People with pets, children or little time want their floors vacuumed and mopped every day without tending the machine. We need a robot vacuum that also mops, with a docking station that charges it, empties its dust, and washes and dries its mop. It works indoors on hard floors and low rugs, among hair, grit and damp. The owner should only have to fill and empty water, clear out the collected dust and rinse what gets dirty. The station stands against a wall in a kitchen or hallway and connects to a two-pole mains cord.

The maker moulds and assembles household appliances. It has no two-shot moulding, and deep moulded walls must lean by at least half a degree in the direction of draw. Assembly is by hand, with power screwdrivers and small presses.

| Need | Target or limit |
|---|---|
| Yearly volume | 60,000 |
| Station with robot docked, without cord | 380 mm wide, 540 mm deep, 470 mm high at most |
| Robot | passes under furniture 105 mm high and through a gap of 370 mm |
| Mass of the whole, dry | 12 kg at most |
| Running time on one charge | 4 h |
| Suction | 15 kPa in the robot, 20 kPa when it is emptied |
| Dust held | 0.25 L in the robot, 2 L in the station, at least |
| Water held | 3.5 L clean, 3 L dirty, at least |
| Rugs | crossed without wetting a pile of 7 mm |
| Edges | mopped to within 5 mm of a wall, on one side of the robot |
| Mains | 230 V, 880 W at most, IEC 60320 C17 cord connector |
| Safety | IEC 60335-1 and 60335-2-2 |

The designer's answer:

**Stacking the station, emptying the robot backwards**

The width limit decides the layout first. A robot about 320 mm across in a 380 mm station leaves some 60 mm beside it, too little for water or dust. So I stack: a docking bay up to 120 mm, the dust bag behind a panel up to 249 mm, then two water tanks side by side in depth, with lids ending at 420 mm. A garage that swallows the whole robot would save no floor. The robot still needs its 320 mm and the machinery behind the bay its 156 mm, so the tower's walls would only grow. I let the robot's nose stand out over a ramp instead.

The mop must follow the suction, or it wets the dust. It therefore sits at the robot's tail, and the robot reverses in. Its pads then lie over the wash basin, and the dust port and charging plates face the bay's back wall.

Should the robot carry water? Even 0.2 L needs a room of 100 x 50 x 40 mm, which I could only take from the dust bin. I leave it dry and let it return to have its pads wetted. The price is more trips.

**Mopping**

A dragged cloth is simpler, but it needs something else to scrub it clean. Two spinning pads of 124 mm scrub themselves on ribs in the wash tray. They stand 126 mm apart, so a 2 mm strip between them relies on overlapping passes.

A spring presses each pad down with 2.9 N (0.51 N/mm x 5.7 mm). With a friction of 1 at a mean radius of 43 mm, that asks for 0.125 N m. An upright motor 31 mm long on the gearbox would hit the deck at 71.8 mm, so it lies flat and drives a brass worm and a 40-tooth acetal wheel. At 45% efficiency, 0.007 N m gives 0.007 x 40 x 0.45 = 0.126 N m at 170 rpm, about 5 W from a 6 W motor. That barely covers it on assumed friction and efficiency: it must be measured wet, and the spring softened if it falls short. A small ball bearing takes the worm's thrust both ways.

For rugs, I could leave the pads in the station, but mixed rooms would then mean constant trips. A 5 mm crank lifts each pad by 8 mm instead. Its spring asks for at most 0.025 N m against the gearmotor's rated 0.06.

For edges, the right mop stands on an arm that swings 48 degrees. The pad's drag and spin together load it with at most 2.9 N x 57 mm = 0.17 N m, 57 mm being the pad's mean distance from the pivot. The gearmotor gives 0.06 x 3.75 = 0.22 N m before losses. The pad then passes the tyre by an estimated 0.6 mm, which must be tested on moulded parts. Swung out, it leaves a strip of some 37 mm between the pads for the next pass.

**Wheels, roller and brushes**

Each wheel hangs on an arm that pivots on its motor's axis, so the motor only turns in place. The arm drops 25 mm. Its spring pulls with 8.3 N at a 39 mm lever, so it presses the wheel down with 8.3 x 39 / 55 = 5.9 N when fully up, and with 3.1 N when fully dropped, where the spring has shortened. Three spur stages give 60.7:1, and 85 rpm on a 68 mm tyre is 0.3 m/s. To leave the dock, it climbs a 1.3 mm chock: with about 12 N on a wheel, 12 x 9.3 mm = 0.11 N m, against 0.2 rated. At the 0.7 N m peak the last gear pair carries 0.7 / 0.0168 = 42 N on a 5.2 mm face. That is some 33 MPa at the pinion's root, about half of what acetal stands once; at the rated 0.2 N m it is 9 MPa, against some 20 MPa for lasting load.

A motor in line with the roller would take about 38 mm of its 154 mm length, so it lies above and drives through a 4:1 toothed belt. The 0.05 N m at 1,250 rpm is 6.5 W from a 10 W motor. Roller, motor and guard float together by 5 mm, since a fixed roller that wipes a hard floor by 0.3 mm would dig into a rug. The side brushes reuse the wheels' first gears at 43:1. At 180 rpm and 0.03 N m they need 0.6 W plus losses, from 1.5 W motors. The lidar and the 45 W fan are bought complete, with their own bearings and drives.

**Air and water**

Dust leaves through a flap in the bin's rear wall, a rubber boot and a duct into the bag. At 20 kPa the bag box's long walls are the weak place. Taken as a strip 97 mm deep and 3.4 mm thick, held only at the back, a wall sees 6 x (0.02 x 97² / 2) / 3.4² = 49 MPa, too much for ABS. Two lips on the front panel enter the mouth and prop the walls, which brings it down to 12 MPa.

One pump feeds the nozzles. The other draws air from the sealed waste tank, which lifts dirty water 0.37 m at 3.7 kPa, so no dirty water passes through a pump. The heater's 30 W can evaporate at most some 44 g an hour from the pads; the drying time is to be tested. A float reports the tank full at about 3.2 L.

**Making it**

At 60,000 a year the shells, cases, ducts and tanks are injection moulded, mostly in ABS. They lean by 0.6 degrees, and by 0.55 where deepest. The tower's shells, blower cup, dryer duct and electrics cover are flame-retardant PC-ABS. Bin and windows are polycarbonate, most gears acetal. Motor pinions are hobbed brass, worms turned brass, wheel axles cold-headed steel, mop spindles sawn hexagon bar. Without two-shot moulding, tyres, seals and boots are separate rubber pieces, and flat gaskets are cut from foam.

**Wiring, assembly and service**

Looms run down both sides of the bin, with slack at the swinging mop and a loop at the lidar. In the station the electrics sit under a moulded roof, and their leads leave in drip loops long enough to plug with the rear half standing 120 mm off.

Gearboxes are built aside and dropped into the chassis from above. Then come air duct, board, bumper and top shell, which is screwed on from below. Battery, roller, brushes and pads follow from underneath. The owner lifts out bin, tanks and wash tray by hand. The roller guard snaps off.

**Check against the brief**

| Target | Verdict |
|---|---|
| 60,000 a year, maker's limits | processes suit it; cycle times to be tested |
| Station size | met: 341 x 482 x 420 mm, over latches and bumper bead |
| Robot size | met: 94 mm high; 322 mm across, 334 mm over the soft bristles |
| Mass | met by estimate: 10.5 kg |
| 4 h | missed when mopping at full load: the pack has no room to grow between roller and caster, and 2.6 Ah cells would allow only 18.7 W, so it has 3.4 Ah cells. 2 x 3.4 Ah x 14.4 V / 4 h allows 24.5 W, but mops and roller alone deliver 16.5 W, and at an assumed motor efficiency of 60% they draw 16.5 / 0.6 = 27.5 W. The controller therefore slows them until the measured draw of the whole robot stays below 24.5 W, which costs scrubbing and pickup; to be tested with light loads and the fan turned well down; open until the buyer accepts 4 h at reduced power, or the chassis makes room for a larger pack |
| 15 and 20 kPa | to be tested; the fan is rated at 15 kPa, which leaves nothing for leaks, and the blower has no pressure rating yet: both must be chosen above target |
| Dust | met: about 0.3 L beside the filter, 2.5 L bag |
| Water | clean met: about 4 L; dirty not shown: 3.2 L is an estimate, so the float's switching level must be measured, and its bell raised if needed |
| 7 mm pile | missed by the right pad, by 0.1 mm at worst; the left one is to be tested on a rug: pads 8 mm up, but the spindle's play would let an edge hang about 1 mm lower, and the worm wheel's play of 0.1 mm at a radius of 7.8 mm would add 0.1 x 62 / 7.8 = 0.8 mm. That would leave 8 - 1.8 - 7 = -0.8 mm, so rings under the chassis, 0.3 mm above the ribs of the raised plates, hold them level. They bear at least 34 mm from the middle, so an edge of the left pad hangs at most 0.3 x 62 / 34 = 0.55 mm lower. That leaves 8 - 0.55 - 7 = 0.45 mm, from which the moulded parts' errors still go off. The right mop's arm sinks by its play of 0.2 mm, so its ribs lie 0.5 mm under the ring and an edge can hang 0.5 x 62 / 34 = 0.91 mm lower. That leaves 8 - 0.2 - 0.91 - 7 = -0.11 mm, so before release the right ring and its arc must reach 0.2 mm further down, which would leave 8 - 0.2 - 0.55 - 7 = 0.25 mm, less the same errors, which must be summed |
| Edge | met: 0.5 mm from a wall that touches the bumper's bead |
| Mains | not shown: the controller rests the heater while the blower runs, since 800 W + 80 W would leave nothing for the supply's losses. Without the heater's 30 W, and with a supply of 85% efficiency, it is 800 + 50 / 0.85 = 859 W, but the blower's tolerance isn't known: its supplier must guarantee 821 W at most; C18 inlet |
| Safety | to be tested; insulation distances, and heating with blocked air or stalled motors, must be worked out first |

Other weak spots: the 22 mm caster limits the square-edged sills that the robot can climb. The charger is sized by calculation only. There is no emergency stop; a dropped wheel or a cliff stops the wheels, and the power button cuts the power. Roller, side brushes and mops would run on when a child lifts the robot, and could hurt the child, so a dropped wheel switches them off too, at the cost of short stops at sills. The cord's plug stands out behind the tower, which can't stand flush with a wall until the connector is angled or the 14 mm recess deepened.

design.py (build123d, millimetres) builds the pieces and their assembly, and ends with product, the parts list, where each made piece names the folder of its shop programs. Its other words: bodies: what moves as one, the first standing still; joins: how the copies of a body hold; joints: a tree, each at 0 in the pose drawn; stops: copies that meet at the end of a range; couples: gears, screws, belts and cables; followers: pushed along until they touch; springs: their two ends; cables: drawn only; order: each copy with the way it comes from, and how far; show: about six seconds of the product at work; bends: pressed aside as the other moves; yearly: how many are made in a year; spec: the ratings, loads, sizes and flows of such a product; drives: what moves each axis. Part 1 of 5:

FILE: design.py
"""Vacuuming and mopping robot, parked in its wash and empty station."""
import math
from functools import cache

from build123d import *


DRAFT, DEEP_DRAFT = 0.6, 0.55  # degrees, on moulded walls and on the deepest of them
SHUT_OFF = 3.5  # degrees, on edges along which the mould's halves shut on each other
FILLET, BIG_FILLET = 0.9, 1.5  # in the inside corners of thin and of thick walls
PILOT, CLEAR, BOSS = 2.3, 3.2, 6.5  # for 2.9 tapping screws
SMALL_PILOT, SMALL_CLEAR, SMALL_BOSS = 1.7, 2.4, 5  # for 2.2 tapping screws
EAR, EAR_WIDE = 2, 7.4  # a lug that a screw holds
TIGHT = 0.06  # by how much a moulded hole is smaller than the bush, bearing or shaft that is pressed into it
GROOVED = 0.02  # the same for a grooved or knurled pin, whose ridges stand 0.1 proud and bite
BOND = 0.06  # the play of a glued seat

# ---------------------------------------------------------------- the robot's sizes, from its centre and its own floor; it faces -y
PARKED = (0, -89, 8)  # where it stands on the ramp
RADIUS, RIM, PLATE_R, DECK, PLATE, PLATE_TOP = 160, 77, 150.5, 71.8, 74, 76
SKIRT_R, SKIRT_IN, SKIRT_LOW, SKIRT_START = 159.3, 156.8, 16.5, 19
SEAM_Y, SEAM_STEP, SEAM_X = -49.5, 13, (88, 108)
TURRET, TURRET_TOP, CAP_R, DISH_R, TURRET_SLOT = (0, -49), 94, 33.6, 41.5, (78, 87.5)
BUTTON_R, BUTTON_WIDE, BUTTON_HALF, BUTTON_X = 115, 13.5, 9, 11
BUMPER_LOW, BUMPER_END, BUMPER_IN, BEAD_Z = 12, 10, 157.5, 20
WINDOW, WINDOW_Z, SIDE_WINDOW = (86, 42), 46.5, (20, (-40.5, 51), (-14.5, 51))
BUMP, BUMP_STOP = 3, 6  # the bumper's travel and the width of its stops
SOLE, FLOOR, LEDGE, REAR_SOLE, REAR_FLOOR, STEP_Y, LEDGE_R = 9, 11.5, 14.5, 17, 19.5, 10, 153.5  # levels of the chassis
PILLARS, PILLAR_TOP = [(116, -87), (141, 47), (58, 135)], 60  # each on both sides
STRIP_SCREWS, BUMP_SPRING, BUMP_SWITCH, BUMP_STOP_Y = [(49, -143.5), (103, -111)], (9, -137, 19.9), (106, -101.5), -6
BATTERY, BATTERY_Y, BATTERY_SCREW, BATTERY_ROOF = (135, 38, 38), -61.3, (77.3, -58), 52.2  # 4S2P of 18650 cells with their board and sleeve
BATTERY_LOW, BATTERY_PLUG, SOCKET_EAR, SOCKET_Z = SOLE + 3.4, (-52, -72), 11, BATTERY_ROOF + 5.5  # the pack plugs in as it is pushed home
BATTERY_RIB, BATTERY_LAND = (1.2, 5.5), (6.5, 1)  # width and height of the cover's two ribs, and of its lands under the pack's ends
BOARD_Z, BOARD_SCREWS = 55, [(17, -99), (81, -71)]
CLIFF, FRONT_CLIFF, SIDE_CLIFF, WALL_SENSOR, CARPET_SENSOR, SPEAKER = (14, 8), (26, -131), (146, 29), (-147, -19), (-33, -91.5), (51, -64)
SHOULDER_R, SHOULDER_ANGLE = 135.6, 49  # a cliff sensor ahead of each wheel, from straight ahead
EYE_SCREW, EYE_Z, LIDAR_SCREW, LIDAR_Z = (13, -126), 35, (31, 28), 62
GUARD_LEG, GUARD_LEG_R = (2, 7), 37.2  # the turret guard's four legs
LID_MAGNETS = [(82, 8), (70, 118)]

# Wheels: a motor on the arm's pivot and three spur stages (module, pinion, wheel)
WHEEL_D, WHEEL_X, WHEEL_WIDE, TREADS, CASE_X, CASE_DEEP = 68, 108.7, 18.6, 20, 119.8, 12.5
STAGES, SHIFT, BRUSH_TEETH = [(0.5, 12, 48), (0.6, 12, 52), (0.8, 12, 42)], 0.3, 30
GEAR_A, GEAR_B, ARM = (sum(m * (a + b) / 2 for m, a, b in STAGES[:n]) for n in (1, 2, 3))
ARM_ANGLE, DROP, HORN, HORN_X, SPRING_POST_Y, HOUSING_ROOF = 10, 26, 40, 130.8, 22, 55
PIVOT = (-ARM * math.cos(math.radians(ARM_ANGLE)), WHEEL_D / 2 - ARM * math.sin(math.radians(ARM_ANGLE)))  # y, z
WELL, WELL_WALL, HOUSING_SCREWS, DROP_SWITCH = (96.3, 136.8, -73, 38), 1.8, [(119, -77.5), (141.5, -33), (141.5, 9)], (124.2, PIVOT[0])
DROP_CAM, DROP_TRIP, GEAR_PIN_Z = 29.6, 15, -1.6  # the cam that holds the drop switch in, and the angle at which it falls away
CASE_SCREWS = [(-9.7, 0), (ARM + 21.5, 12.5), (ARM + 21.5, -12.5)]
CASTER, CASTER_D, TRAIL, CASTER_ROOF = (0, -110), 22, 7, 28.5

# Side brushes: one on each side, sweeping 6 past the bumper
BRUSH_HUB, BRUSH_REACH, BRUSH_TURN, SIDE_ANGLE, SIDE_Z = (85, -91), 82, (-90, 90), 38, 17.2
HUB_Z, HUB_SCREW_Z, TUFTS, TUFT_ROOT, TUFT_Z = (5.5, 11.5), 7.3, 2, (7, 13), 6.6  # the hub, the seat of its sunk screw, and the tufts' sockets
BRUSH_X = GEAR_B + STAGES[2][0] * (STAGES[2][1] + BRUSH_TEETH) / 2
SIDE_SCREWS = [(BRUSH_X + 19.5, 0), (11, 20.5), (11, -20.5)]

# Roller and its GT2 belt, in a frame that floats on two arms
ROLLER, ROLLER_D, ROLLER_HALF, BLADES, BLADE_SWEEP, FRAME_X = (-14, 20), 40.6, 77, 6, 4, 80  # the axis in y, z; the blades wipe a hard floor by 0.3
BELT_PITCH, PULLEYS, BELT_C, BELT_ANGLE, BELT_X = 2, (40, 10), 36.76, 111, 90.4  # the centre distance of a belt of 63 teeth
TUNNEL, FRAME_END, FRAME_PIVOT, FRAME_RISE, FRAME_ARM, TRUNNION = (21, 22.6), -93, (BATTERY_SCREW[1], 24), 6.5, (70.8, 73.3), 5  # it rises by this angle, 5 mm at the roller
CLAMP_X, CLAMP_SPAN, FRAME_POSTS, BELT_SCREWS = BATTERY_SCREW[0], 7, (-50, 22), [(-3.5, 46), (-41.5, 39)]
HOOK_X, HOOK_WIDE, HOOK_Y, HOOK_Z, LIP_Z, SQUEEGEE = 77, 5, (-41.4, 12.2), REAR_FLOOR + 2, (5, 4), (4.5, 7.5)  # the guard's hooks, its front and rear lip, and the squeegee's seat in y, z
INLET, INLET_TOP = (-30, 30, -3.5, 7), 42

# Bin, fan and the passage to the rear port
BIN_HALF, BIN_REAR_HALF, BIN_Y, BIN_CORNER_Y, BIN_STEP, BIN_TOP = 64, 46, (-6.5, 13, 72), 52, 53, 69.5
FILTER_PORT, DUST_PORT, CHANNEL, BIN_GATE = (-37, 15, 27, 61), (24, 41, 26, 58), (21, 44), (0, 40)
FILTER, FILTER_GASKET, FILTER_GAP, FILTER_LAND = (55.4, 42.6, 11.6), 2, 1.4, 1.5  # the cartridge; its gasket, free and squeezed; the seat that the bin's wall adds at each side
LID_BARBS, AIR_LOW = (30, 14, 65.2, 67.5), REAR_FLOOR + 1.4  # x, width and levels of the bin lid's catches; the air duct's foot
FAN, FAN_Z, FAN_EARS, FAN_EAR_R, AIR_SCREWS, AIR_EAR_Z = (-11, 115), 34, (60, 215, 320), 35, [(-45, 124), (49, 121)], 28
CONTACT_STRIP, CONTACT_FACE, CONTACT_TAB, CONTACT_HALF, CONTACT_BEND, CONTACT_PEG = 0.4, (14, 12), (6, 7), 8, 0.6, 5  # the charging plates, of brass strip
CONTACT_X, CONTACT_Z, OPTIC_X, RECEIVER_Y, RECEIVER_Z, PANEL_HALF, PANEL_TOP = 10, 45, 5.2, 148, 62, 47.7, 68.8
FLAP_RUBBER, FLAP_PLATE = 0.6, (16, 25, 0.4)

# Mops: worm drive, crank lift and the right one's swing
MOP, PAD_D, LIFT, MOP_Z, MOP_ANGLES = (63, 90), 124, 8, 37, (20, -126)
WORM_MODULE, WORM_D, WORM_TEETH, WORM_LONG, MOP_MOTOR_X = 0.6, 6.8, 40, 11, 14.5
LEAD, LEAD_ANGLE = math.pi * WORM_MODULE, math.degrees(math.atan(WORM_MODULE / WORM_D))
WORM_Y, MOP_SCREWS, CAP_SCREWS = -15.5, [(3, -26.5), (28, -33.5), (4, 19)], [(22, 15.5), (-11, 11)]
CRANK, THROW, SPINDLE, SPINDLE_Z = (16.3, 4.5, 52.5), 5, 4, (14.5, 65)  # the crank goes 2 lower than the floor lets the pad, so the spring bears on the pad
MOTOR_PLATE = (26, 24.4, 1.2)  # across, over its flats, thick
WORM_BEARING, MOP_BUSH, BUSH_Z, SLEEVE_Z = 19.3, (14, 18, 4), 3.6, (38.8, 45)  # from the motor's face; the wheel's bushes, from its middle; the keyed sleeve, raised
JOURNAL_PLAY = 0.15  # of the acetal wheel in its bronze bushes, cold
SWING_PIVOT, SWING, SWING_GEARS, SWING_AIM, SWING_Z, SWING_SCREWS = (-88, 53.5), 48, (0.8, 12, 45), -55, 26.3, [(-68, 42), (-85, 28)]
SWING_CORNER, SWING_HEAD, SWING_STOP = 7.6, 26, 5  # the arm's corners, its head round the spindle, and the posts that stop it
MOP_STOP = (38, 39.2, LIFT + 7.3)  # the rings over the mop plates: their radii, and their foot, 0.3 above the raised plates' ribs as drawn; the right plate sinks 0.2 with its arm

# ---------------------------------------------------------------- the station's sizes; its front is y = 0
WIDTH, DEPTH, HEIGHT, CORNER, TOWER, TOWER_LOW, SEAM, TOWER_WALL = 340, 232, 420, 14, 250, 0.8, 116, 3.3
TANK_DEEP, TANK_RIM, LID_LOW, TANK_WALL = 115, 407, 409.5, 3.5
FLUTE_PITCH, FLUTE_HIGH, FLUTE_WRAP = 4, 50, 37
GRIP, GRIP_Y, LATCH_WIDE, LATCH_LOW, RECESS_LOW, RECESS_X = (101, 33), 15.5, 52, 362, 336, 154
GRIP_CUP, GRIP_DEEP, TANK_RIBS, SPIGOT = (105, 53), 22, (-112, -56, 0, 56, 112), (5.2, 7.2, 402)  # the room for fingers; the lid's spigot, from the tank's face, and its foot
PIN_X, PIN_Z, HINGE_GAP, CATCH_Z = 166, 404, 80, 379  # hinge and catch
PANEL_Z, J_EDGE, J_BEVEL, J_LOW, CHEEK_NOSE = (120.3, 249), 41, 15, 24.5, (5.5, 16)
TELLTALE_X, TELLTALE_Z, LOUVRE, LOUVRE_Z = -140, (203, 207, 219), (26, 2.8), (16.5, 21.5, 26.5)
BACK_STEP, BACK_Z = 14, (32, 112, 117)
RAMP_FRONT, RAMP_HALF, RAMP_CORNER, RAMP_LIP, CURB, CURB_Y = -234, 165.6, 26, 3.4, 24, (-51, -38, 0)
RAMP_SLOPE = (PARKED[2] - RAMP_LIP) / (PARKED[1] - RAMP_FRONT)
RIB_Y, RIB_PITCH, RIB_COUNT, RIB_X = -221, 10.8, 9, (94, 105, 140)
UNDOCK = 330
BAY_HALF, BAY_TOP, BAY_BACK, BULKHEAD = 165.7, 120, 76, (108, 112)
BASIN, BASIN_FLOOR, DAM, RAMP_SCREW = (-130, 130, -64, 72), 4, 12.5, (147, 19.2)
GUIDE_PLAY, GUIDE_HIGH, GUIDE_Y, GUIDE_MOUTH, CASTER_LAND = 0.8, 3, (-132, -108, -80), 9, (18, 50, 18)  # the wheels' guides; the land's half width at top and foot, and its length
BAY_SCREWS, BAY_POST_Y, BAG_SCREWS, TOWER_SCREWS, POST_Y = [(140, 40), (140, 105)], 90, [(105, 138), (105, 228)], [(153, 62), (153, 180)], 162
BAG_ROOM, BAG_FACE, BAG_WALL, PANEL_MAGNETS = (-126, 126, 127, 239), 6.7, 3.4, [(143, 224), (143, 142)]
BAG_BACK, CHOCK, BRANCH = BULKHEAD[0] - 1.4, 1.3, (0, 150, 60)
BAY_GATE, BAG_GATE = (-32, 55), (20, 183)  # the pips on their backs through which bay and bag box are filled
BAG_INLET, BLOWER, BLOWER_EAR_R, BLOWER_EARS, PUMPS = (80, 183), (-62, 183), 62, (50, 180, 310), [(28, 152), (28, 208)]
DUCT_SCREWS, DUCT_EAR_Y, SPOUT_R = [(11, 50), (107, 50), (107, 170)], 122, 163  # the spout ends this far from the robot's centre
DRYER, DRYER_SCREWS, DRYER_OVER, BEACON_Y = (-84, 44), [(-123, 62), (123, 62), (0, 110)], (77, 105), 87  # the warm air crosses to the other pad between these levels
NOZZLE_X, NOZZLE_Y, NOZZLE_Z, PROBE_X, PROBE_Z, GUTTER = 32, 66, 18.5, -17, 10, (17, 6)  # a gutter's inner end, from its pad's centre, and its width
WASTE_PORTS, CLEAN_PORT, STANDPIPE, FLOAT, FLOAT_RISE, SEAT_FOOT = [(136, -20), (136, 20)], (136, 0), 128, (-134, 0), 14, TOWER - 19
BELL, BELL_SIZE = (112, 0), (26, 44, 22)
FEET, STATION_BOARD, SUPPLY, MAINS_INLET = [(150, 95), (150, 210)], (-55, 72), (58, 72), (-130, 92)
SHIELD_Y, SHIELD_Z, COVER_Y, COVER_Z, COVER_SCREW = 167, 109, 174, (38, 104), (126, 60)  # the dry room of the electrics


# ---------------------------------------------------------------- outlines for sketches

def polar(r, angle, at=(0, 0)):
    return at[0] + r * math.cos(math.radians(angle)), at[1] + r * math.sin(math.radians(angle))


def swung(point, about, angle):
    return polar(math.dist(point, about), math.degrees(math.atan2(point[1] - about[1], point[0] - about[0])) + angle, about)


def mirrored(*points):
    """Each point, and its image on the other side of x = 0."""
    return [(side * p[0], *p[1:]) for p in points for side in (1, -1)]


def poly(*points, r=0):
    """A closed outline. A third number on a point is that corner's own radius."""
    if sum(a[0] * b[1] - a[1] * b[0] for a, b in zip(points, points[1:] + points[:1])) < 0:
        points = points[::-1]
    face = Face(Wire.make_polygon([p[:2] for p in points]))
    for radius in {p[2] if p[2:] else r for p in points} - {0}:
        spots = [Vector(p[:2]) for p in points if (p[2] if p[2:] else r) == radius]
        face = face.fillet_2d(radius, [v for v in face.vertices() if any((Vector(v) - p).length < 1e-5 for p in spots)])
    return face


def both(*points, r=0):
    """An outline that is symmetric about x = 0, from its half."""
    return poly(*points, *[(-p[0], *p[1:]) for p in points[::-1] if p[0]], r=r)


def rect(x0, x1, y0, y1, r=0):
    return poly((x0, y0), (x1, y0), (x1, y1), (x0, y1), r=r)


def box(w, h, at=(0, 0), r=0):
    return rect(at[0] - w / 2, at[0] + w / 2, at[1] - h / 2, at[1] + h / 2, r)


def disc(d, at=(0, 0)):
    return Face(Wire.make_circle(d / 2, Plane((*at, 0))))


def discs(d, places):
    return [disc(d, at) for at in places]


def hexagon(flats):
    return poly(*[polar(flats / math.sqrt(3), 60 * k) for k in range(6)])


def hull(*circles):
    """The outline of a band drawn round circles (diameter, centre), which are listed anticlockwise."""
    ways = [math.degrees(math.atan2(q[1] - p[1], q[0] - p[0]) - math.acos((d - e) / 2 / math.dist(p, q))) for (d, p), (e, q) in zip(circles, circles[1:] + circles[:1])]
    edges = []
    for k, (d, p) in enumerate(circles):
        e, q = circles[(k + 1) % len(circles)]
        start, turn = ways[k - 1], (ways[k] - ways[k - 1]) % 360
        edges += [Edge.make_three_point_arc(*[polar(d / 2, start + turn * t, p) for t in (0, 0.5, 1)]), Edge.make_line(polar(d / 2, ways[k], p), polar(e / 2, ways[k], q))]
    return Face(Wire(edges))


def slot(d, start, end):
    return hull((d, start), (d, end))


def sector(r0, r1, a0, a1, at=(0, 0), round_ends=False):
    """Part of a ring, anticlockwise from angle a0 to a1."""
    arc = lambda r: Edge.make_three_point_arc(*[polar(r, a, at) for a in (a0, (a0 + a1) / 2, a1)])
    tip = lambda a, way: polar((r1 - r0) / 2, a + 90 * way, polar((r0 + r1) / 2, a, at))
    end = lambda a, way: Edge.make_three_point_arc(polar(r0, a, at), tip(a, way), polar(r1, a, at)) if round_ends else Edge.make_line(polar(r0, a, at), polar(r1, a, at))
    face = Face(Wire([arc(r1), end(a1, 1), arc(r0), end(a0, -1)]))
    return face if face.normal_at().Z > 0 else -face


def placed(face, at=(0, 0), angle=0):
    return Location((*at, 0), angle) * face


def teeth(module, count, shift=0.0, turn=0.0, thinned=0.1):
    """An involute gear of 20 degrees with a tooth at the angle turn; each tooth is thinned by that share of the module."""
    pitch, pressure = module * count / 2, math.radians(20)
    base, tip, root = pitch * math.cos(pressure), pitch + module * (1 + shift), pitch - module * (1.25 - shift)
    involute = lambda r: math.tan(a := math.acos(min(base / r, 1))) - a
    half = lambda r: math.degrees((math.pi / 2 + 2 * shift * math.tan(pressure) - thinned) / count + involute(pitch) - involute(r))
    radii = (root, (max(base, root) + tip) / 2 - module / 8, tip)
    edges = []
    for k in range(count):
        a = turn + 360 * k / count
        rise, fall = [polar(r, a - half(r)) for r in radii], [polar(r, a + half(r)) for r in radii[::-1]]
        edges += [Edge.make_three_point_arc(*rise), Edge.make_line(rise[2], fall[0]), Edge.make_three_point_arc(*fall), Edge.make_line(fall[2], polar(root, a + 360 / count - half(root)))]
    return Face(Wire(edges))


# ---------------------------------------------------------------- features

ALONG_X, ALONG_Y = Plane.YZ, Plane.XZ  # sketches in (y, z) with levels in x; sketches in (x, z) with levels in y


def prism(sketch, start, end, draft=DRAFT, on=Plane.XY):
    """The sketch drawn from level start, where it has its size, to level end; its sides lean in by the draft."""
    start, end = (-start, -end) if on is ALONG_Y else (start, end)
    way, out = math.copysign(1, end - start), []
    for face in [f for s in (sketch if isinstance(sketch, list) else [sketch]) for f in s.faces()]:
        solid = Solid.extrude(Pos(0, 0, start) * face, (0, 0, end - start))
        if draft and abs(end - start) > 3:
            sides = [f for f in solid.faces() if f.bounding_box().size.Z > 1]
            solid = solid.draft(sides, Plane((0, 0, start), z_dir=(0, 0, way)), draft)
        out.append(on.location * solid)
    return out


def cupped(sketch, start, end, r, draft=DRAFT, on=Plane.XY):
    """A prism whose far end is rounded all round."""
    solid = prism(sketch, start, end, draft, on)[0]
    return solid.fillet(r, edges_at(solid, end, on))


def edges_at(shape, at, on=Plane.XY):
    """The edges that lie at this level."""
    return shape.edges().filter_by(lambda edge: all(abs((edge @ t).dot(Vector(*map(abs, on.z_dir))) - at) < 1e-3 for t in (0, 0.5, 1)))


def pad(sketch, start, end, draft=DRAFT, on=Plane.XY, mode=Mode.ADD):
    add(prism(sketch, start, end, draft, on), mode=mode)


def pocket(sketch, start, end, draft=DRAFT, on=Plane.XY):
    pad(sketch, start, end, draft, on, Mode.SUBTRACT)


def bore(sketch, start, end, on=Plane.XY):
    pad(sketch, start, end, 0, on, Mode.SUBTRACT)


def keep(sketch, start, end, draft=0, on=Plane.XY):
    pad(sketch, start, end, draft, on, Mode.INTERSECT)


def turned(*profile, r=0, at=(0, 0), mode=Mode.ADD):
    """Revolves the outline (radius, z) about an upright axis."""
    revolve(Pos(*at) * (Plane.XZ * poly(*profile, r=r)), Axis((*at, 0), (0, 0, 1)), mode=mode)


def bosses(places, foot, top, d=BOSS, pilot=PILOT, on=Plane.XY, taper=0):
    """Screw bosses that stand on level foot and are cored from their top."""
    pad(discs(d, places), top, foot, -DRAFT, on)
    pocket(discs(pilot, places), top, top + math.copysign(min(abs(top - foot) - 0.5, 4.5 * pilot), foot - top), taper, on)


def seat(d, floor, mouth, at=(0, 0)):
    """A hole that grips on its first 2.8 mm and opens toward its mouth."""
    r = (d - TIGHT) / 2
    turned((0, floor), (r, floor), (r, floor + math.copysign(2.8, mouth - floor)), (r + 0.08, mouth), (0, mouth), at=at, mode=Mode.SUBTRACT)


def ears(lugs, start, end, on=Plane.XY, wide=EAR_WIDE, hole=CLEAR):
    """Lugs (root, screw) with their holes."""
    pad([slot(wide, root, at) for root, at in lugs], start, end, 0, on)
    bore(discs(hole, [at for root, at in lugs]), start, end, on)


def funnel(*sections):
    """A solid ruled through these outlines, which stand in their planes."""
    return Solid.make_loft([face.outer_wire() for face in sections], True)


def shade(side, z, start, end):
    """The window of one of a pair of infrared eyes, between two levels in y: it opens to its own side, and hides the other."""
    return funnel(*[ALONG_Y.offset(-y) * rect(side * (OPTIC_X - 0.5 - grow), side * (OPTIC_X + 2 + 12 * grow), z - 1.8 - grow, z + 1.8 + grow) for y, grow in ((start, 0), (end, abs(end - start) / 20))])


def socket(w, h, places, foot, top, wall=1.5):
    """Low walls that locate a sensor of this plan."""
    pad([box(w + 2 * wall, h + 2 * wall, at) - box(w + BOND, h + BOND, at) for at in places], foot, top)


def spot(frame, x, y=0, z=0):
    return tuple((frame * Pos(x, y, z)).position)


def heading(frame, x, y, z):
    return tuple((frame * Pos(x, y, z)).position - frame.position)


# ---------------------------------------------------------------- where the robot's gearboxes lie
ROBOT = Pos(PARKED)
UP, DOWN = Rot(180, 0, 0), Rot(0, 0, 0)  # the way that a screw is driven
ARMS = [Plane((side * CASE_X, *PIVOT), (0, *polar(1, ARM_ANGLE)), (side, 0, 0)).location for side in (1, -1)]
SIDES = [Location((side * BRUSH_HUB[0], BRUSH_HUB[1], SIDE_Z), 90 - side * (90 - SIDE_ANGLE)) * Pos(-BRUSH_X, 0, 0) for side in (1, -1)]
MOPS = [Location((side * MOP[0], MOP[1], 0), angle) for side, angle in zip((1, -1), MOP_ANGLES)]
MOP_MOTOR = Plane((MOP_MOTOR_X, WORM_Y, MOP_Z), (0, 1, 0), (-1, 0, 0)).location
LIFT_MOTOR = Plane(CRANK, (0, -1, 0), (-1, 0, 0)).location
SWING_PINION = polar(SWING_GEARS[0] * sum(SWING_GEARS[1:]) / 2, SWING_AIM, SWING_PIVOT)
SWING_MOTOR = Location((*SWING_PINION, SWING_Z + 1.5), SWING_AIM) * UP
BELT = Plane((0, *ROLLER), (0, *polar(1, BELT_ANGLE)), (1, 0, 0)).location
HOOK = polar(HORN, 90 + DROP / 2, PIVOT)  # where the wheel's spring hangs on the horn, in y, z
LIDAR_SCREWS = [(TURRET[0] + i * LIDAR_SCREW[0], TURRET[1] + k * LIDAR_SCREW[1]) for i in (1, -1) for k in (1, -1)]
SHOULDERS = [Rot(0, 0, side * SHOULDER_ANGLE) * Pos(0, -SHOULDER_R) for side in (1, -1)]
FRAME_SCREWS = mirrored(*[(CLAMP_X, FRAME_PIVOT[0] + way * CLAMP_SPAN) for way in (1, -1)])
SOCKET_SCREWS = [(BATTERY_PLUG[0] + way * SOCKET_EAR, BATTERY_PLUG[1]) for way in (1, -1)]
SWING_POSTS = [spot(MOPS[1], *at)[:2] for at in MOP_SCREWS]


# ---------------------------------------------------------------- chassis and shells

def well(inset=0, side=1):
    return rect(side * (WELL[0] + inset), side * (WELL[1] - inset), WELL[2] + inset, WELL[3] - inset, 3 - inset)


def saddle_rooms(side):
    """The bearings of a wheel arm: its motor sleeve inboard, its trunnion outboard."""
    return prism(disc(28.3, PIVOT), side * (WELL[0] - 1.5), side * (WELL[0] + 4), 0, ALONG_X) + prism(disc(6.3, PIVOT), side * (WELL[1] - 4), side * (WELL[1] + 4), 0, ALONG_X)


def saddles(side=1):
    add(saddle_rooms(side), mode=Mode.SUBTRACT)


def frame_opening(grow=0):
    return rect(FRAME_END - 0.6 - grow, FRAME_X + 0.6 + grow, ROLLER[0] - 24.6 - grow, STEP_Y + grow)


def floor_notches(grow=0):
    """Room for the belt case and for the guard's front hooks."""
    belt = rect(FRAME_X - 1, WELL[0] - 0.1 + grow, ROLLER[0] - 18 - grow, ROLLER[0] + 16.5 + grow)
    return [belt, *[box(HOOK_WIDE + 1.4 + 2 * grow, 6 + 2 * grow, at) for at in mirrored((HOOK_X, HOOK_Y[0] + 2))]]


def step_notches():
    """Room for the guard's rear hooks."""
    return prism([box(HOOK_WIDE + 2.4, 7, at) for at in mirrored((HOOK_X, HOOK_Y[1] - 0.8))], REAR_FLOOR, SOLE, SHUT_OFF)


@cache
def make_chassis():
    pocket_plan = lambda grow: box(BATTERY[0] + 2 + 2 * grow, BATTERY[1] + 1.2 + 2 * grow, (0, BATTERY_Y), 3 + grow)
    rear = BATTERY_Y + BATTERY[1] / 2
    pocket_side = lambda top, y: prism(poly((-100, 0), (y + top, 0), (y, top), (-100, top)), -100, 100, 0, ALONG_X)[0]  # bevelled to clear the roller's motor
    with BuildPart() as chassis:
        turned((0, SOLE), (140.5, SOLE), (144.4, SOLE + 3.5), (144.5, LEDGE), (LEDGE_R, LEDGE), (LEDGE_R, REAR_SOLE), (0, REAR_SOLE))
        keep(rect(-RADIUS, RADIUS, -RADIUS, STEP_Y + 2.5), REAR_SOLE, SOLE, DRAFT)
        pocket(disc(284.4) & rect(-RADIUS, RADIUS, -RADIUS, STEP_Y), REAR_SOLE, FLOOR)
        pad((disc(286) - disc(280)) & rect(-RADIUS, RADIUS, -RADIUS, STEP_Y + 1), FLOOR, FLOOR + 2)  # backs the nose's bevel, which rides up sills
        pad(disc(2 * SKIRT_IN - 0.8) & rect(-RADIUS, RADIUS, STEP_Y, RADIUS), REAR_SOLE, REAR_FLOOR)
        # wheel wells
        for side in (1, -1):
            pad(well(0, side) & rect(-RADIUS, RADIUS, -RADIUS, STEP_Y + 2.5), REAR_SOLE, SOLE)
            pad([well(0, side), box(5, 13, (side * WELL[1], PIVOT[0]))], REAR_SOLE, PIVOT[1])
        bosses(mirrored(*HOUSING_SCREWS), FLOOR + 3.1, PIVOT[1])
        pad([disc(BOSS + 0.4, at) & disc(286) & rect(-RADIUS, RADIUS, -RADIUS, STEP_Y + 2) for at in mirrored(*HOUSING_SCREWS)], FLOOR, FLOOR + 3.2)
        for side in (1, -1):
            pocket(well(WELL_WALL - 0.2, side), SOLE, PIVOT[1])
            saddles(side)
        # battery pocket and caster well
        add(prism(pocket_plan(1.8), FLOOR, BATTERY_ROOF)[0] & pocket_side(BATTERY_ROOF, rear - 4))
        pad(battery_cover_plan(1.8), FLOOR, FLOOR + 1.8)
        pad(discs(12.6, mirrored(BATTERY_SCREW)), FLOOR + 1.8, FLOOR + 3.8)
        pad(discs(BOSS, mirrored(BATTERY_SCREW)), FLOOR + 3.8, FLOOR + 9)
        pad(disc(49, CASTER), FLOOR, CASTER_ROOF + 2.2)
        pad(disc(12.5, CASTER), CASTER_ROOF, CASTER_ROOF + 9)
        # saddles for the brush frame's trunnions
        bosses(FRAME_SCREWS, FLOOR + 1.8, FRAME_PIVOT[1], taper=DRAFT)
        pad(discs(BOSS + 0.4, FRAME_SCREWS), FLOOR, FLOOR + 1.8)
        pad([box(2.6, 2 * CLAMP_SPAN - 4, at) for at in mirrored(BATTERY_SCREW)], FRAME_PIVOT[1], FLOOR + 3, -DRAFT)
        for side in (1, -1):
            bore(disc(TRUNNION + 0.2, FRAME_PIVOT), side * FRAME_ARM[1], side * FRAME_X, ALONG_X)
        add(prism(pocket_plan(0), SOLE, BATTERY_ROOF)[0] & pocket_side(BATTERY_LOW + BATTERY[2], rear - 4.8), mode=Mode.SUBTRACT)
        bore(battery_cover_plan(0.2), SOLE, SOLE + 2)
        bore(discs(9.4, mirrored(BATTERY_SCREW)), SOLE + 2, SOLE + 4.4)
        bore(discs(PILOT, mirrored(BATTERY_SCREW)), SOLE + 4.4, FLOOR + 8.6)
        pocket(disc(45, CASTER), SOLE, CASTER_ROOF)
        pocket(disc(8.2, CASTER), CASTER_ROOF, CASTER_ROOF + 9)
        bore(box(10, 12, BATTERY_PLUG, 1), BATTERY_ROOF - 3, BATTERY_ROOF)
        bosses(SOCKET_SCREWS, BATTERY_ROOF, SOCKET_Z, SMALL_BOSS, SMALL_PILOT)
        # the opening in which frame, guard and belt case float, with notches for the guard's hooks
        pocket(frame_opening(), REAR_SOLE, SOLE)
        bore(floor_notches(), SOLE, FLOOR)
        add(step_notches(), mode=Mode.SUBTRACT)
        bore(disc(7, BIN_GATE), REAR_FLOOR - 0.6, REAR_FLOOR)  # room for the stub of the bin's gate
        # bosses for all that is screwed on
        for frame in SIDES:
            for at in SIDE_SCREWS:
                place = spot(frame, *at)[:2]
                bosses([place], FLOOR if math.hypot(*place) < 140 else REAR_SOLE - 0.5, SIDE_Z + CASE_DEEP - EAR)
        bosses([spot(MOPS[0], *at)[:2] for at in MOP_SCREWS], REAR_FLOOR, MOP_Z - EAR, taper=DRAFT)
        bosses(AIR_SCREWS, REAR_SOLE + 0.5, AIR_EAR_Z)
        bosses(SWING_SCREWS, REAR_FLOOR, SWING_Z, SMALL_BOSS, SMALL_PILOT)
        bosses([SWING_PIVOT], REAR_FLOOR, 29.2, 7.8)
        for d, at, aim in ((SWING_HEAD, (-MOP[0], MOP[1]), 20), (SWING_CORNER, swung(SWING_POSTS[1], SWING_PIVOT, SWING), 245)):  # the swing arm's two stops
            pad(disc(SWING_STOP, polar((d + SWING_STOP) / 2 + 0.01, aim, at)), REAR_FLOOR, REAR_FLOOR + 2.8)
        bosses(mirrored(EYE_SCREW), CASTER_ROOF + 0.7, EYE_Z + 1, SMALL_BOSS, SMALL_PILOT)
        bosses(mirrored(BOARD_SCREWS[0]), CASTER_ROOF + 2, BOARD_Z, 6, taper=DRAFT)
        bosses(mirrored(BOARD_SCREWS[1]), FLOOR, BOARD_Z, 5.4, taper=DRAFT)
        for at, foot in zip(PILLARS, (SOLE, REAR_SOLE, REAR_SOLE)):
            pad(discs(9.8, mirrored(at)), PILLAR_TOP, REAR_SOLE, -DRAFT)
            if foot == SOLE:
                pad(discs(11.4, mirrored(at)), REAR_SOLE, SOLE)
            pocket(discs(6.4, mirrored(at)), PILLAR_TOP - 2.2, SOLE - 1, -DRAFT)
        bore(discs(CLEAR, mirrored(*PILLARS)), PILLAR_TOP - 3, PILLAR_TOP)
        # rings that hold the raised mop plates level; an arc stands in where the swinging spindle's way cuts the right one
        stop_in, stop_out, stop_foot = MOP_STOP
        pad([*[disc(2 * stop_out, at) - disc(2 * stop_in, at) for at in mirrored(MOP)], sector(44, 45.2, 155, 185, (-MOP[0], MOP[1]))], REAR_SOLE, stop_foot)
        # ways for the brush and mop spindles
        swing_r = math.dist(SWING_PIVOT, (-MOP[0], MOP[1]))
        swing_start = math.degrees(math.atan2(MOP[1] - SWING_PIVOT[1], -MOP[0] - SWING_PIVOT[0]))
        bore([*discs(13.5, mirrored(BRUSH_HUB)), disc(13, MOP), sector(swing_r - 6.5, swing_r + 6.5, swing_start, swing_start + SWING, SWING_PIVOT, True)], SOLE, REAR_FLOOR)
        # seats for the sensors and the speaker
        socket(*CLIFF, mirrored(FRONT_CLIFF), FLOOR, FLOOR + 4.5)
        socket(*CLIFF[::-1], mirrored(SIDE_CLIFF), REAR_FLOOR, REAR_FLOOR + 4.5, 1.2)
        pad([at * (box(CLIFF[0] + 2.4, CLIFF[1] + 2.4) - box(CLIFF[0] + BOND, CLIFF[1] + BOND)) for at in SHOULDERS], FLOOR, FLOOR + 3)
        bore([at * box(11, 5.5, r=2) for at in SHOULDERS], SOLE, FLOOR)
        socket(7, 14, [WALL_SENSOR], REAR_SOLE - 0.5, REAR_SOLE + 8)
        bore([box(11, 5.5, at, 2) for at in mirrored(FRONT_CLIFF)] + [box(5.5, 11, at, 2) for at in mirrored(SIDE_CLIFF)] + [disc(8, CARPET_SENSOR)], SOLE, REAR_FLOOR)
        pad(disc(13.4, CARPET_SENSOR) - disc(10 + BOND, CARPET_SENSOR), FLOOR, FLOOR + 3)
        pad(disc(31, SPEAKER) - disc(28.1, SPEAKER), BATTERY_ROOF - 0.5, BATTERY_ROOF + 2.5)
        bore(discs(3 + BOND, mirrored(BUMP_SWITCH)), REAR_SOLE, LEDGE)
        # the bumper's stops, spring pockets and the notches for its bosses
        for side in (1, -1):
            x = side * BUMP_SPRING[0]
            pad(rect(side * 148, side * 153.2, BUMP_STOP_Y - 2.5, BUMP_STOP_Y + BUMP_STOP + BUMP + 2.5) - rect(side * 149.8, side * 155, BUMP_STOP_Y, BUMP_STOP_Y + BUMP_STOP + BUMP), REAR_SOLE, REAR_SOLE + 6)
            walls = rect(x - 4.6, x + 4.6, -147, BUMP_SPRING[1] + 1.8) - rect(x - 3, x + 3, -148, BUMP_SPRING[1])
            pad(walls, REAR_SOLE, REAR_SOLE + 6.5)
            pad(walls & disc(286), REAR_SOLE, FLOOR, -DRAFT)
        bore([slot(7.2, (x, y - 8), (x, y + BUMP)) for x, y in mirrored(*STRIP_SCREWS)], LEDGE - 0.5, REAR_SOLE)
        # ribs: they guide the bin and back the rear panel
        pad([rect(side * (BIN_HALF + 0.2), side * (BIN_HALF + 1.8), 21, 27) for side in (1, -1)], REAR_FLOOR, REAR_FLOOR + 6)
        pad([box(16, 1.6, at) for at in mirrored((48, BIN_Y[1] - 1))], REAR_FLOOR, REAR_FLOOR + 6)
        pad([sector(152, 153.8, a, a + 3) for a in (70, 107)], REAR_FLOOR, REAR_FLOOR + 8)
    return chassis.part


def battery_cover_plan(grow=0):
    return box(BATTERY[0] + 2 + 2 * grow, BATTERY[1] + 1 + 2 * grow, (0, BATTERY_Y), 3 + grow) + slot(10 + 2 * grow, *mirrored(BATTERY_SCREW))


def make_battery_cover():
    (long, wide, _), (rib, rib_high), (land, land_high) = BATTERY, BATTERY_RIB, BATTERY_LAND
    with BuildPart() as cover:
        pad(battery_cover_plan(), SOLE, SOLE + 2)
        pad(discs(9, mirrored(BATTERY_SCREW)), SOLE + 2, SOLE + 4.4)
        pad([box(long - 4, rib, (0, BATTERY_Y + side * (wide / 2 - 0.3))) for side in (1, -1)], SOLE + 2, SOLE + 2 + rib_high)  # they stand in the pack's rounded corners
        pad([box(land, wide - 1, at) for at in mirrored(((long - land) / 2, BATTERY_Y))], SOLE + 2, SOLE + 2 + land_high)  # a jolt sets the pack down on these, close to the screws
        bore(discs(6, mirrored(BATTERY_SCREW)), SOLE, SOLE + 2.5)  # the screws are sunk
        bore(discs(CLEAR, mirrored(BATTERY_SCREW)), SOLE + 2.5, SOLE + 4.4)
    return cover.part


def make_battery_pad():
    with BuildPart() as cushion:  # squeezed by 30%, it holds the pack in its socket and lets it swell
        pad(box(BATTERY[0] - 15, 18, r=2), 0, 2)
    return cushion.part


def bin_plan(grow=0, front=BIN_Y[0]):
    return both((BIN_HALF + grow, front - grow), (BIN_HALF + grow, BIN_CORNER_Y + 0.4 * grow), (BIN_REAR_HALF + 0.45 * grow, BIN_Y[2] + grow), r=4 + grow)


def button_plan(grow=0):
    return sector(BUTTON_R - BUTTON_WIDE / 2 - grow, BUTTON_R + BUTTON_WIDE / 2 + grow, -90 - BUTTON_HALF, -90 + BUTTON_HALF, round_ends=True)


PANEL_FOOT = PANEL_HALF + (PANEL_TOP - SKIRT_LOW) * math.tan(math.radians(SHUT_OFF))


def panel_window():
    """The skirt's opening for the rear panel, which widens downward."""
    return prism(box(2 * PANEL_FOOT + 0.6, 40, (0, 155)), SKIRT_LOW, PANEL_TOP + 0.2, SHUT_OFF)[0]


def make_top_shell():
    with BuildPart() as shell:
        turned((0, DECK), (SKIRT_IN - 0.58, DECK), (SKIRT_IN, SKIRT_LOW), (SKIRT_R, SKIRT_LOW), (SKIRT_R - 0.63, RIM, 1.2), (155, RIM), (154.55, RIM - 0.4), (154.2, PLATE), (0, PLATE))
        pad([rect(side * 152.7, side * 157, SKIRT_START - 1, SKIRT_START + 2.6) for side in (1, -1)], DECK, REAR_FLOOR + 0.3)
        pocket(rect(-170, 170, -170, SKIRT_START) - disc(2 * PLATE_R), RIM, SKIRT_LOW, -DRAFT)
        turned((36.3, PLATE - 1), (DISH_R - 0.2, PLATE - 1), (DISH_R - 0.2, PLATE_TOP), (DISH_R - 1, PLATE_TOP), (36.3, PLATE + 0.2), at=TURRET)
        pad(discs(12, mirrored(*LID_MAGNETS)), DECK, DECK - 3)
        bosses(mirrored(*PILLARS), DECK, PILLAR_TOP)
        bosses(LIDAR_SCREWS, DECK, LIDAR_Z)
        y, z = swung(ROLLER, FRAME_PIVOT, FRAME_RISE)
        pad([box(8, 2.2, (x, y)) for x in FRAME_POSTS], DECK, z + TUNNEL[1])  # the brush frame's upper stops
        pad([sector(152, 153.8, a, a + 3) for a in (70, 107)], DECK, DECK - 8)
        bore([disc(72.6, TURRET), bin_plan(0.5) + rect(DUST_PORT[0] - 1, DUST_PORT[1] + 1, BIN_Y[1], BIN_Y[2] + 1.5, 0.5), button_plan(0.2)], DECK - 1, PLATE_TOP)  # the bin's flap passes too
        bore(button_plan(2.7), PLATE - 0.9, PLATE)
        bore(discs(9.8, mirrored(*LID_MAGNETS)), PLATE - 1.7, PLATE)
        bore(discs(6 + BOND, mirrored(*LID_MAGNETS)), PLATE - 3.7, PLATE)
        add(panel_window(), mode=Mode.SUBTRACT)
    return shell.part


def seam_plan(gap):
    """All that lies ahead of the seam between the two top plates."""
    y = SEAM_Y + gap
    return both((RADIUS, -RADIUS), (RADIUS, y + SEAM_STEP), (SEAM_X[1], y + SEAM_STEP, 8), (SEAM_X[0], y, 8))


def make_front_panel():
    with BuildPart() as panel:
        pad(disc(2 * PLATE_R), PLATE, PLATE_TOP)
        chamfer(panel.edges().sort_by(Axis.Z)[-1], 0.5)
        keep(seam_plan(-0.3), PLATE, PLATE_TOP)
        bore([disc(2 * DISH_R, TURRET), button_plan(0.15)], PLATE, PLATE_TOP)
    return panel.part


def make_rear_lid():
    with BuildPart() as lid:
        pad(disc(2 * PLATE_R), PLATE, PLATE_TOP)
        chamfer(lid.edges().sort_by(Axis.Z)[-1], 0.5)
        bore(seam_plan(0.3) + disc(2 * DISH_R, TURRET) + disc(30, (0, PLATE_R + 11)), PLATE, PLATE_TOP)
        pad(discs(9, mirrored(*LID_MAGNETS)), PLATE, PLATE - 1.6)
        bore(discs(6 + BOND, mirrored(*LID_MAGNETS)), PLATE - 1.6, PLATE + 0.4)
        pad([box(80, 1.2, (0, y)) for y in (2, 62)], PLATE, BIN_TOP + 2.1)  # ribs that hold the bin down
    return lid.part


def make_button_pad():
    with BuildPart() as keys:
        pad(button_plan(), PLATE - 0.9, PLATE_TOP + 0.1)
        pad(button_plan(2.5), PLATE - 0.9, PLATE + 0.2)  # pinched under the front panel
        bore(box(0.8, 30, (0, -BUTTON_R)), PLATE_TOP - 0.5, PLATE_TOP + 1)
        pad(discs(5, mirrored((BUTTON_X, -BUTTON_R))), PLATE - 0.9, BOARD_Z + 6.9, 2)  # stems onto the board's two switches
    return keys.part


def turret_windows():
    """The laser looks out between three posts; the cuts from the front, from each side and from behind."""
    low, high = TURRET_SLOT
    window = lambda post, end: poly((post, low, 4), (end, low), (end, high), (post, high, 4))
    return [prism(box(55, high - low, (0, (low + high) / 2), 4), -16.5, -70, 0, ALONG_Y), *[prism(window(-12, 26), side * 12, side * 70, 0, ALONG_X) for side in (1, -1)],
            prism([window(6, 27), window(-6, -27)], 12, 70, 0, ALONG_Y)]


def make_turret_guard():
    with BuildPart() as guard:
        turned((0, TURRET_TOP), (CAP_R, TURRET_TOP, 0.8), (CAP_R + 0.3, TURRET_SLOT[1]), (36, PLATE + 1), (36.1, DECK), (38.5, DECK), (38.5, DECK - 2), (34.1, DECK - 2),
               (34, PLATE + 1), (CAP_R - 1.7, TURRET_SLOT[1]), (CAP_R - 1.9, TURRET_TOP - 2, FILLET), (0, TURRET_TOP - 2))
        places = [(x - TURRET[0], y - TURRET[1]) for x, y in LIDAR_SCREWS]
        pad(discs(11, places), DECK - 2, DECK)
        legs = [placed(box(*GUARD_LEG, (GUARD_LEG_R, 0)), angle=math.degrees(math.atan2(y, x))) for x, y in places]
        pad(legs, DECK - 2, LIDAR_Z)  # they stand on the lidar's ears, so its screws hold the guard up against the deck
        bore(discs(BOSS + 0.5, places), DECK - 2, DECK)
        for cut in turret_windows():
            add(cut, mode=Mode.SUBTRACT)
    return guard.part


def window_plan(grow=0):
    return box(WINDOW[0] + 2 * grow, WINDOW[1] + 2 * grow, (0, WINDOW_Z), 7 + grow)


def side_window_plan(grow=0):
    return slot(SIDE_WINDOW[0] + 2 * grow, *SIDE_WINDOW[1:])


def bumper_side():
    """The bumper from the side: its two ends have draft from the bead."""
    return poly((-170, BUMPER_LOW), (BUMPER_END - 0.1, BUMPER_LOW), (BUMPER_END, BEAD_Z), (BUMPER_END - 0.6, RIM), (-170, RIM))


def bumper_room():
    """The section of the bumper's inside, under its lip."""
    return both((BUMPER_IN + 0.05, BUMPER_LOW), (BUMPER_IN - 0.6, RIM - 2.5))


def make_bumper():
    with BuildPart() as bumper:
        turned((BUMPER_IN + 0.05, BUMPER_LOW), (RADIUS - 0.8, BUMPER_LOW), (RADIUS - 0.18, BUMPER_LOW + 0.7), (RADIUS, BEAD_Z), (RADIUS - 0.6, RIM, 1.5), (155.4, RIM), (155, RIM - 0.4), (155, RIM - 2.5), (BUMPER_IN - 0.6, RIM - 2.5))
        keep(bumper_side(), -170, 170, 0, ALONG_X)
        revolve(Rot(0, 0, 182) * (Plane.XZ * poly((RADIUS - 1, BEAD_Z - 2.4), (RADIUS + 0.7, BEAD_Z - 1.2), (RADIUS + 0.9, BEAD_Z), (RADIUS + 0.7, BEAD_Z + 1.2), (RADIUS - 1, BEAD_Z + 2.4))), Axis.Z, 176)
        pocket(bumper_room(), 0, BUMPER_END + 1, -DRAFT, ALONG_Y)
        # bosses for the lower strip, each with a foot that rides on the chassis
        foot = REAR_SOLE + 0.2
        for x, y in mirrored(*STRIP_SCREWS):
            angle = math.degrees(math.atan2(y, x))
            pad([placed(rect(151.5, 158.6, -2.4, 2.4), angle=angle), sector(149.5, 154, *sorted((angle, angle - math.copysign(3.5, x))))], foot, BEAD_Z)
        pad(discs(BOSS, mirrored(*STRIP_SCREWS)), BEAD_Z, LEDGE - 0.2)
        bore(discs(PILOT, mirrored(*STRIP_SCREWS)), LEDGE - 0.2, BEAD_Z)
        for side in (1, -1):
            pad(box(1.4, 15, (side * BUMP_SWITCH[0], BUMP_SWITCH[1] - 7.5 - BUMP / 2)), BEAD_Z, BEAD_Z + 4, 0)  # a flag that cuts the switch's beam at half travel
            pad(rect(side * 150, side * 158.6, BUMP_STOP_Y, BUMP_STOP_Y + BUMP_STOP), foot, BEAD_Z)  # the stop
            pad([box(1.4, 2.8, (side * BUMP_SPRING[0] + k * 3.7, -156.6)) for k in (1, -1)], BEAD_Z + 4, foot, 0)  # spring seat
            bore(side_window_plan(), side * 145, side * 165, ALONG_X)
        bore(window_plan(), -165, -145, ALONG_Y)
    return bumper.part


def make_bumper_strip():
    with BuildPart() as strip:
        pad(sector(148, BUMPER_IN - 0.2, -137, -43, round_ends=True), BUMPER_LOW + 0.2, LEDGE - 0.2)
        bore(discs(CLEAR, mirrored(*STRIP_SCREWS)), BUMPER_LOW, LEDGE)
    return strip.part


WINDOW_BACK, TRIM_BACK, SIDE_WINDOW_BACK = 151.5, 153.35, 155.7  # the radii of their hollow backs


def make_front_window():
    recess = (prism(window_plan(-2), -165, -140, DRAFT, ALONG_Y)[0] - prism(disc(306.6), 0, RIM, 0)[0]).solid()
    with BuildPart() as window:
        pad(window_plan(), -145, -165, on=ALONG_Y)
        keep(disc(2 * RADIUS - 1.4) - disc(2 * WINDOW_BACK), 0, RIM)
        add(recess.fillet(FILLET, recess.faces().sort_by(Axis.Y)[-1].edges()), mode=Mode.SUBTRACT)
        add(prism(box(26, 24, (0, WINDOW_Z + 1), 3), -165, -140, 0, ALONG_Y)[0] - prism(disc(305.6), 0, RIM, 0)[0], mode=Mode.SUBTRACT)
    return window.part


def make_window_trim():
    with BuildPart() as trim:
        turned((TRIM_BACK, WINDOW_Z - 18), (157.6, WINDOW_Z - 18, 1.5), (157.6, WINDOW_Z - 13.6, 2.4), (TRIM_BACK, WINDOW_Z - 13.6))
        keep(box(WINDOW[0] - 6, 20, (0, WINDOW_Z - 8.5), 5), -165, -140, 0, ALONG_Y)
    return trim.part


def make_side_window():
    with BuildPart() as window:
        add(prism(side_window_plan(-0.15), 140, 165, 0, ALONG_X)[0] & prism(disc(2 * RADIUS - 0.8) - disc(313), 0, RIM, 0)[0])
        add(prism(side_window_plan(2), 140, 165, 0, ALONG_X)[0] & prism(disc(2 * BUMPER_IN - 1.1) - disc(2 * SIDE_WINDOW_BACK), 0, RIM, 0)[0])
    return window.part

def make_rear_panel():
    outline = both((PANEL_FOOT, SKIRT_LOW), (PANEL_HALF, PANEL_TOP))
    with BuildPart() as panel:
        add(prism(outline, 140, 165, DRAFT, ALONG_Y)[0] & prism(disc(2 * SKIRT_R - 0.6) - disc(2 * SKIRT_IN - 0.6), 0, RIM, 0)[0])
        add(prism(outline, 140, 165, DRAFT, ALONG_Y)[0] & prism(disc(2 * SKIRT_IN) - disc(311), REAR_FLOOR, RIM, 0)[0])
        add([prism(rect(side * (PANEL_HALF - 2), side * (PANEL_HALF + 5), REAR_FLOOR, DECK - 0.2), 140, 165, 0, ALONG_Y)[0] & prism(disc(312.2) - disc(308), 0, RIM, 0)[0] for side in (1, -1)])
        pad(slot(9.6, *mirrored((OPTIC_X, RECEIVER_Z))), 157, RECEIVER_Y, DRAFT, ALONG_Y)
        pocket([box(15, 19, (x, CONTACT_Z), 1) for x in (CONTACT_X, -CONTACT_X)], 158, 165, -2, ALONG_Y)
        pocket([box(7.2, 2.3, (x, CONTACT_Z + k * 8.3)) for x in (CONTACT_X, -CONTACT_X) for k in (1, -1)], 157.3, 160.5, -2, ALONG_Y)
        pad(discs(1.56, mirrored((CONTACT_X - CONTACT_PEG, CONTACT_Z), (CONTACT_X + CONTACT_PEG, CONTACT_Z))), 157.5, 158.8, on=ALONG_Y)
        tabs = [box(7, 1.4, (x, CONTACT_Z + k * 8.7)) for x in (CONTACT_X, -CONTACT_X) for k in (1, -1)]
        vents = [box(2.4, 30, (-42 + 4.6 * k, 47)) for k in range(5)]
        pocket(tabs, 154.5, 158, -DRAFT, ALONG_Y)
        pocket([rect(*DUST_PORT, 3), *vents], 147, 165, -DRAFT, ALONG_Y)
        pocket(discs(6.2, mirrored((OPTIC_X, RECEIVER_Z))), RECEIVER_Y, RECEIVER_Y + 6.2, on=ALONG_Y)
        add([shade(side, RECEIVER_Z, RECEIVER_Y + 6.2, RADIUS) for side in (1, -1)], mode=Mode.SUBTRACT)
    return panel.part


def make_charging_plate():
    t, half = CONTACT_STRIP, CONTACT_HALF
    with BuildPart() as plate:
        pad(poly((-half - t, t, CONTACT_BEND + t), (half + t, t, CONTACT_BEND + t), (half + t, -CONTACT_TAB[1]), (half, -CONTACT_TAB[1]), (half, 0, CONTACT_BEND),
                 (-half, 0, CONTACT_BEND), (-half, -CONTACT_TAB[1]), (-half - t, -CONTACT_TAB[1])), -CONTACT_TAB[0] / 2, CONTACT_TAB[0] / 2, 0, ALONG_X)
        pad(box(*CONTACT_FACE, r=1), 0, t)
        bore(discs(1.5, mirrored((CONTACT_PEG, 0))), 0, t)
    return plate.part


# ---------------------------------------------------------------- wheel modules

def case_plan(inset=0):
    return hull((30 - 2 * inset, (0, 0)), (39 - 2 * inset, (GEAR_B, 0)), (42 - 2 * inset, (ARM, 0)))


GEAR_PINS, PIN_HOLE, PIN_FLOAT = [(GEAR_A, 0), (GEAR_B, 0)], 2.03, 0.25
GEAR_HUB, GATE_R, GATE_ROOM = 9, 3.7, 0.5  # the gears' hubs, the circle on which their gates' stubs run, and the depth of the groove that clears them


def gate_groove(at):
    return disc(2 * GATE_R + 2.2, at) - disc(2 * GATE_R - 2.2, at)


def pin_seats():
    """A cover is set by a round hole on the first gear pin. A slot holds the second against the teeth's force, and lets it lie a little nearer or further off."""
    bore([disc(PIN_HOLE, GEAR_PINS[0]), slot(PIN_HOLE, (GEAR_B - PIN_FLOAT, 0), (GEAR_B + PIN_FLOAT, 0))], CASE_DEEP, CASE_DEEP + 2)
    bore(gate_groove(GEAR_PINS[1]), CASE_DEEP, CASE_DEEP + GATE_ROOM)


def drop_cam(inset=0):
    """Holds the drop switch in until the wheel hangs 15 mm down; drawn with the switch on +x."""
    r, ends = DROP_CAM - inset, (-5 - inset, DROP_TRIP + 11 + inset)
    return sector(12, r, *ends) & poly((0, 0), polar(40, ends[0]), polar(40, DROP_TRIP), polar(r, DROP_TRIP), polar(r - 1.6 - inset / 4, ends[1]))


def wheel_case():
    top = 90 - ARM_ANGLE
    horn, cam = top + DROP / 2, placed(drop_cam(), angle=top)
    with BuildPart() as case:
        pad(case_plan() + discs(9.4, CASE_SCREWS[1:]), CASE_DEEP, 0, 0.8)
        pad(slot(8, polar(12, horn), polar(HORN, horn)), CASE_DEEP, CASE_DEEP - 3)
        pad(cam, CASE_DEEP, CASE_DEEP - 3)
        pad(cam - placed(drop_cam(2), angle=top), CASE_DEEP, 2)
        pad(discs(5, GEAR_PINS), 0, GEAR_PIN_Z - 1.4)
        pad(disc(29.6), 0, -21.2, 0.9)
        pad(disc(28.1), -20.8, -24, 1.2)
        pad(disc(13, (ARM, 0)), 0, -14)
        add(cupped(case_plan(2), CASE_DEEP, 2, FILLET), mode=Mode.SUBTRACT)
        bore(gate_groove(GEAR_PINS[0]), 2 - GATE_ROOM, 2)
        pad(slot(SMALL_BOSS + 1, CASE_SCREWS[0], (-11.6, 0)), 2, CASE_DEEP - 2.2)
        bore(discs(7.3, CASE_SCREWS), CASE_DEEP - 2.2, CASE_DEEP)
        pocket(discs(SMALL_PILOT, CASE_SCREWS), CASE_DEEP - 2.2, 2)
        pocket(disc(24.6), 0, -24, -DRAFT)
        bore([disc(6.45), *discs(CLEAR, [(0, 8.5), (0, -8.5)])], 0, 2)  # face of a 370 motor
        bore(discs(2 - GROOVED, GEAR_PINS), GEAR_PIN_Z, 2)  # the gear pins are pressed down to these floors, and run on through the cover
        bore(disc(2.5, polar(HORN, horn)), 0, CASE_DEEP)
        pocket(disc(7, (ARM, 0)), -3, -9)
        seat(9, -9, -14, (ARM, 0))
        seat(9, -3, 2, (ARM, 0))
    return case.part


def make_left_wheel_case():
    return wheel_case()


def make_right_wheel_case():
    return mirror(wheel_case(), Plane.XZ)


def make_wheel_case_cover():
    with BuildPart() as cover:
        pad(case_plan() + discs(9.4, CASE_SCREWS[1:]), CASE_DEEP, CASE_DEEP + 2)
        pad(discs(7, CASE_SCREWS), CASE_DEEP, CASE_DEEP - 2.2)
        pad(disc(6.1), CASE_DEEP + 2, CASE_DEEP + 6.5)
        pad(disc(7, (ARM, 0)) - disc(4, (ARM, 0)), CASE_DEEP, 8)  # keeps the axle in
        bore(discs(4.6, CASE_SCREWS), CASE_DEEP + 2, CASE_DEEP - 0.4)
        bore(discs(SMALL_CLEAR, CASE_SCREWS), CASE_DEEP - 2.2, CASE_DEEP + 2)
        pin_seats()
        pocket(disc(2.5), CASE_DEEP, CASE_DEEP + 6.5)
    return cover.part


PINION_LONG, MOTOR_SHAFT = 5, 2


def make_motor_pinion():
    with BuildPart() as pinion:
        pad(teeth(*STAGES[0][:2], SHIFT), 0, PINION_LONG, 0)
        bore(disc(MOTOR_SHAFT), 0, PINION_LONG)
    return pinion.part


def driven_teeth(module, count):
    return teeth(module, count, -SHIFT, 180 / count, 0.2)


def make_first_gear():
    with BuildPart() as gear:
        pad(driven_teeth(*STAGES[0][::2]), 2.6, 5.8, 0)
        pad(disc(GEAR_HUB), 2.2, 2.6)
        pad(teeth(*STAGES[1][:2], SHIFT), 5.8, 12.2, 0)
        bore(disc(19) - disc(GEAR_HUB), 4.6, 5.8)
        bore(disc(2.1), 0, 13)
    return gear.part


def make_second_gear():
    with BuildPart() as gear:
        pad(driven_teeth(*STAGES[1][::2]), 8.2, 12, 0)
        pad(teeth(*STAGES[2][:2], SHIFT), 2.2, 8.2, 0)
        bore(disc(25) - disc(GEAR_HUB), 10.2, 12)
        pad(disc(GEAR_HUB), 12, 12.3)
        bore(disc(2.1), 0, 13)
    return gear.part


AXLE_D, AXLE_HEAD, AXLE_LONG, AXLE_END = 5, (8, 2.8), 25, (4.4, 5.9)  # the end's knurl stands 4.65 across, and passes the bushes freely


def make_axle_gear():
    with BuildPart() as gear:
        pad(driven_teeth(*STAGES[2][::2]), 2.5, 7.7, 0)
        pad(disc(9), 2.15, 2.5)
        bore([disc(26) - disc(14), hexagon(AXLE_HEAD[0])], 7.7 - AXLE_HEAD[1], 7.7)
        bore(disc(AXLE_D - 0.1), 0, 8)
    return gear.part


def axle_shank():
    shank, end, shoulder = AXLE_D / 2 - 0.02, AXLE_END[0] / 2, AXLE_END[1] - AXLE_LONG
    return [(0, -AXLE_LONG), (end - 0.4, -AXLE_LONG), (end, 0.4 - AXLE_LONG), (end, shoulder), (shank, shoulder + 0.5), (shank, 0)]


def make_wheel_axle():
    with BuildPart() as axle:
        turned(*axle_shank(), (0, 0))
        pad(hexagon(AXLE_HEAD[0]), 0, AXLE_HEAD[1])
    return axle.part


def tyre_seat(tight=0):
    """The rim, with six keys that drive the tyre."""
    return disc(WHEEL_D - 10 - tight) + [placed(box(3, 4, (WHEEL_D / 2 - 5, 0)), angle=60 * k) for k in range(6)]


def make_wheel_hub():
    half = WHEEL_WIDE / 2
    with BuildPart() as hub:
        pad(tyre_seat(), half, -half)
        pocket(disc(WHEEL_D - 14), half, 2 - half)
        pad(disc(10), 2 - half, -3.1)
        pad([placed(rect(8, WHEEL_D / 2 - 6.5, -0.8, 0.8), angle=60 * k) for k in range(6)], 2 - half, 3)
        pad(disc(18) - disc(14.6), 2 - half, 4)  # labyrinth round the bushes
        rib_ends = hub.edges().filter_by(lambda edge: abs((edge % 0).Z) > 0.9 and 2 - half < edge.center().Z < 0 and 9 < edge.length < 11)
        fillet(edges_at(hub, 2 - half) + rib_ends, FILLET)
        bore(disc(AXLE_END[0] - TIGHT), -half, -3.1)
    return hub.part


def make_tyre():
    half = WHEEL_WIDE / 2
    with BuildPart() as tyre:
        pad(disc(WHEEL_D), -half, half, 0)
        for way, first in ((1, 0), (-1, 0.5)):
            bore([placed(box(4, 3.4, (WHEEL_D / 2, 0)), angle=360 / TREADS * (k + first) + 3) for k in range(TREADS)], way * 0.8, way * half)
        pocket(tyre_seat(0.8), half, -half)  # stretched over the rim
    return tyre.part
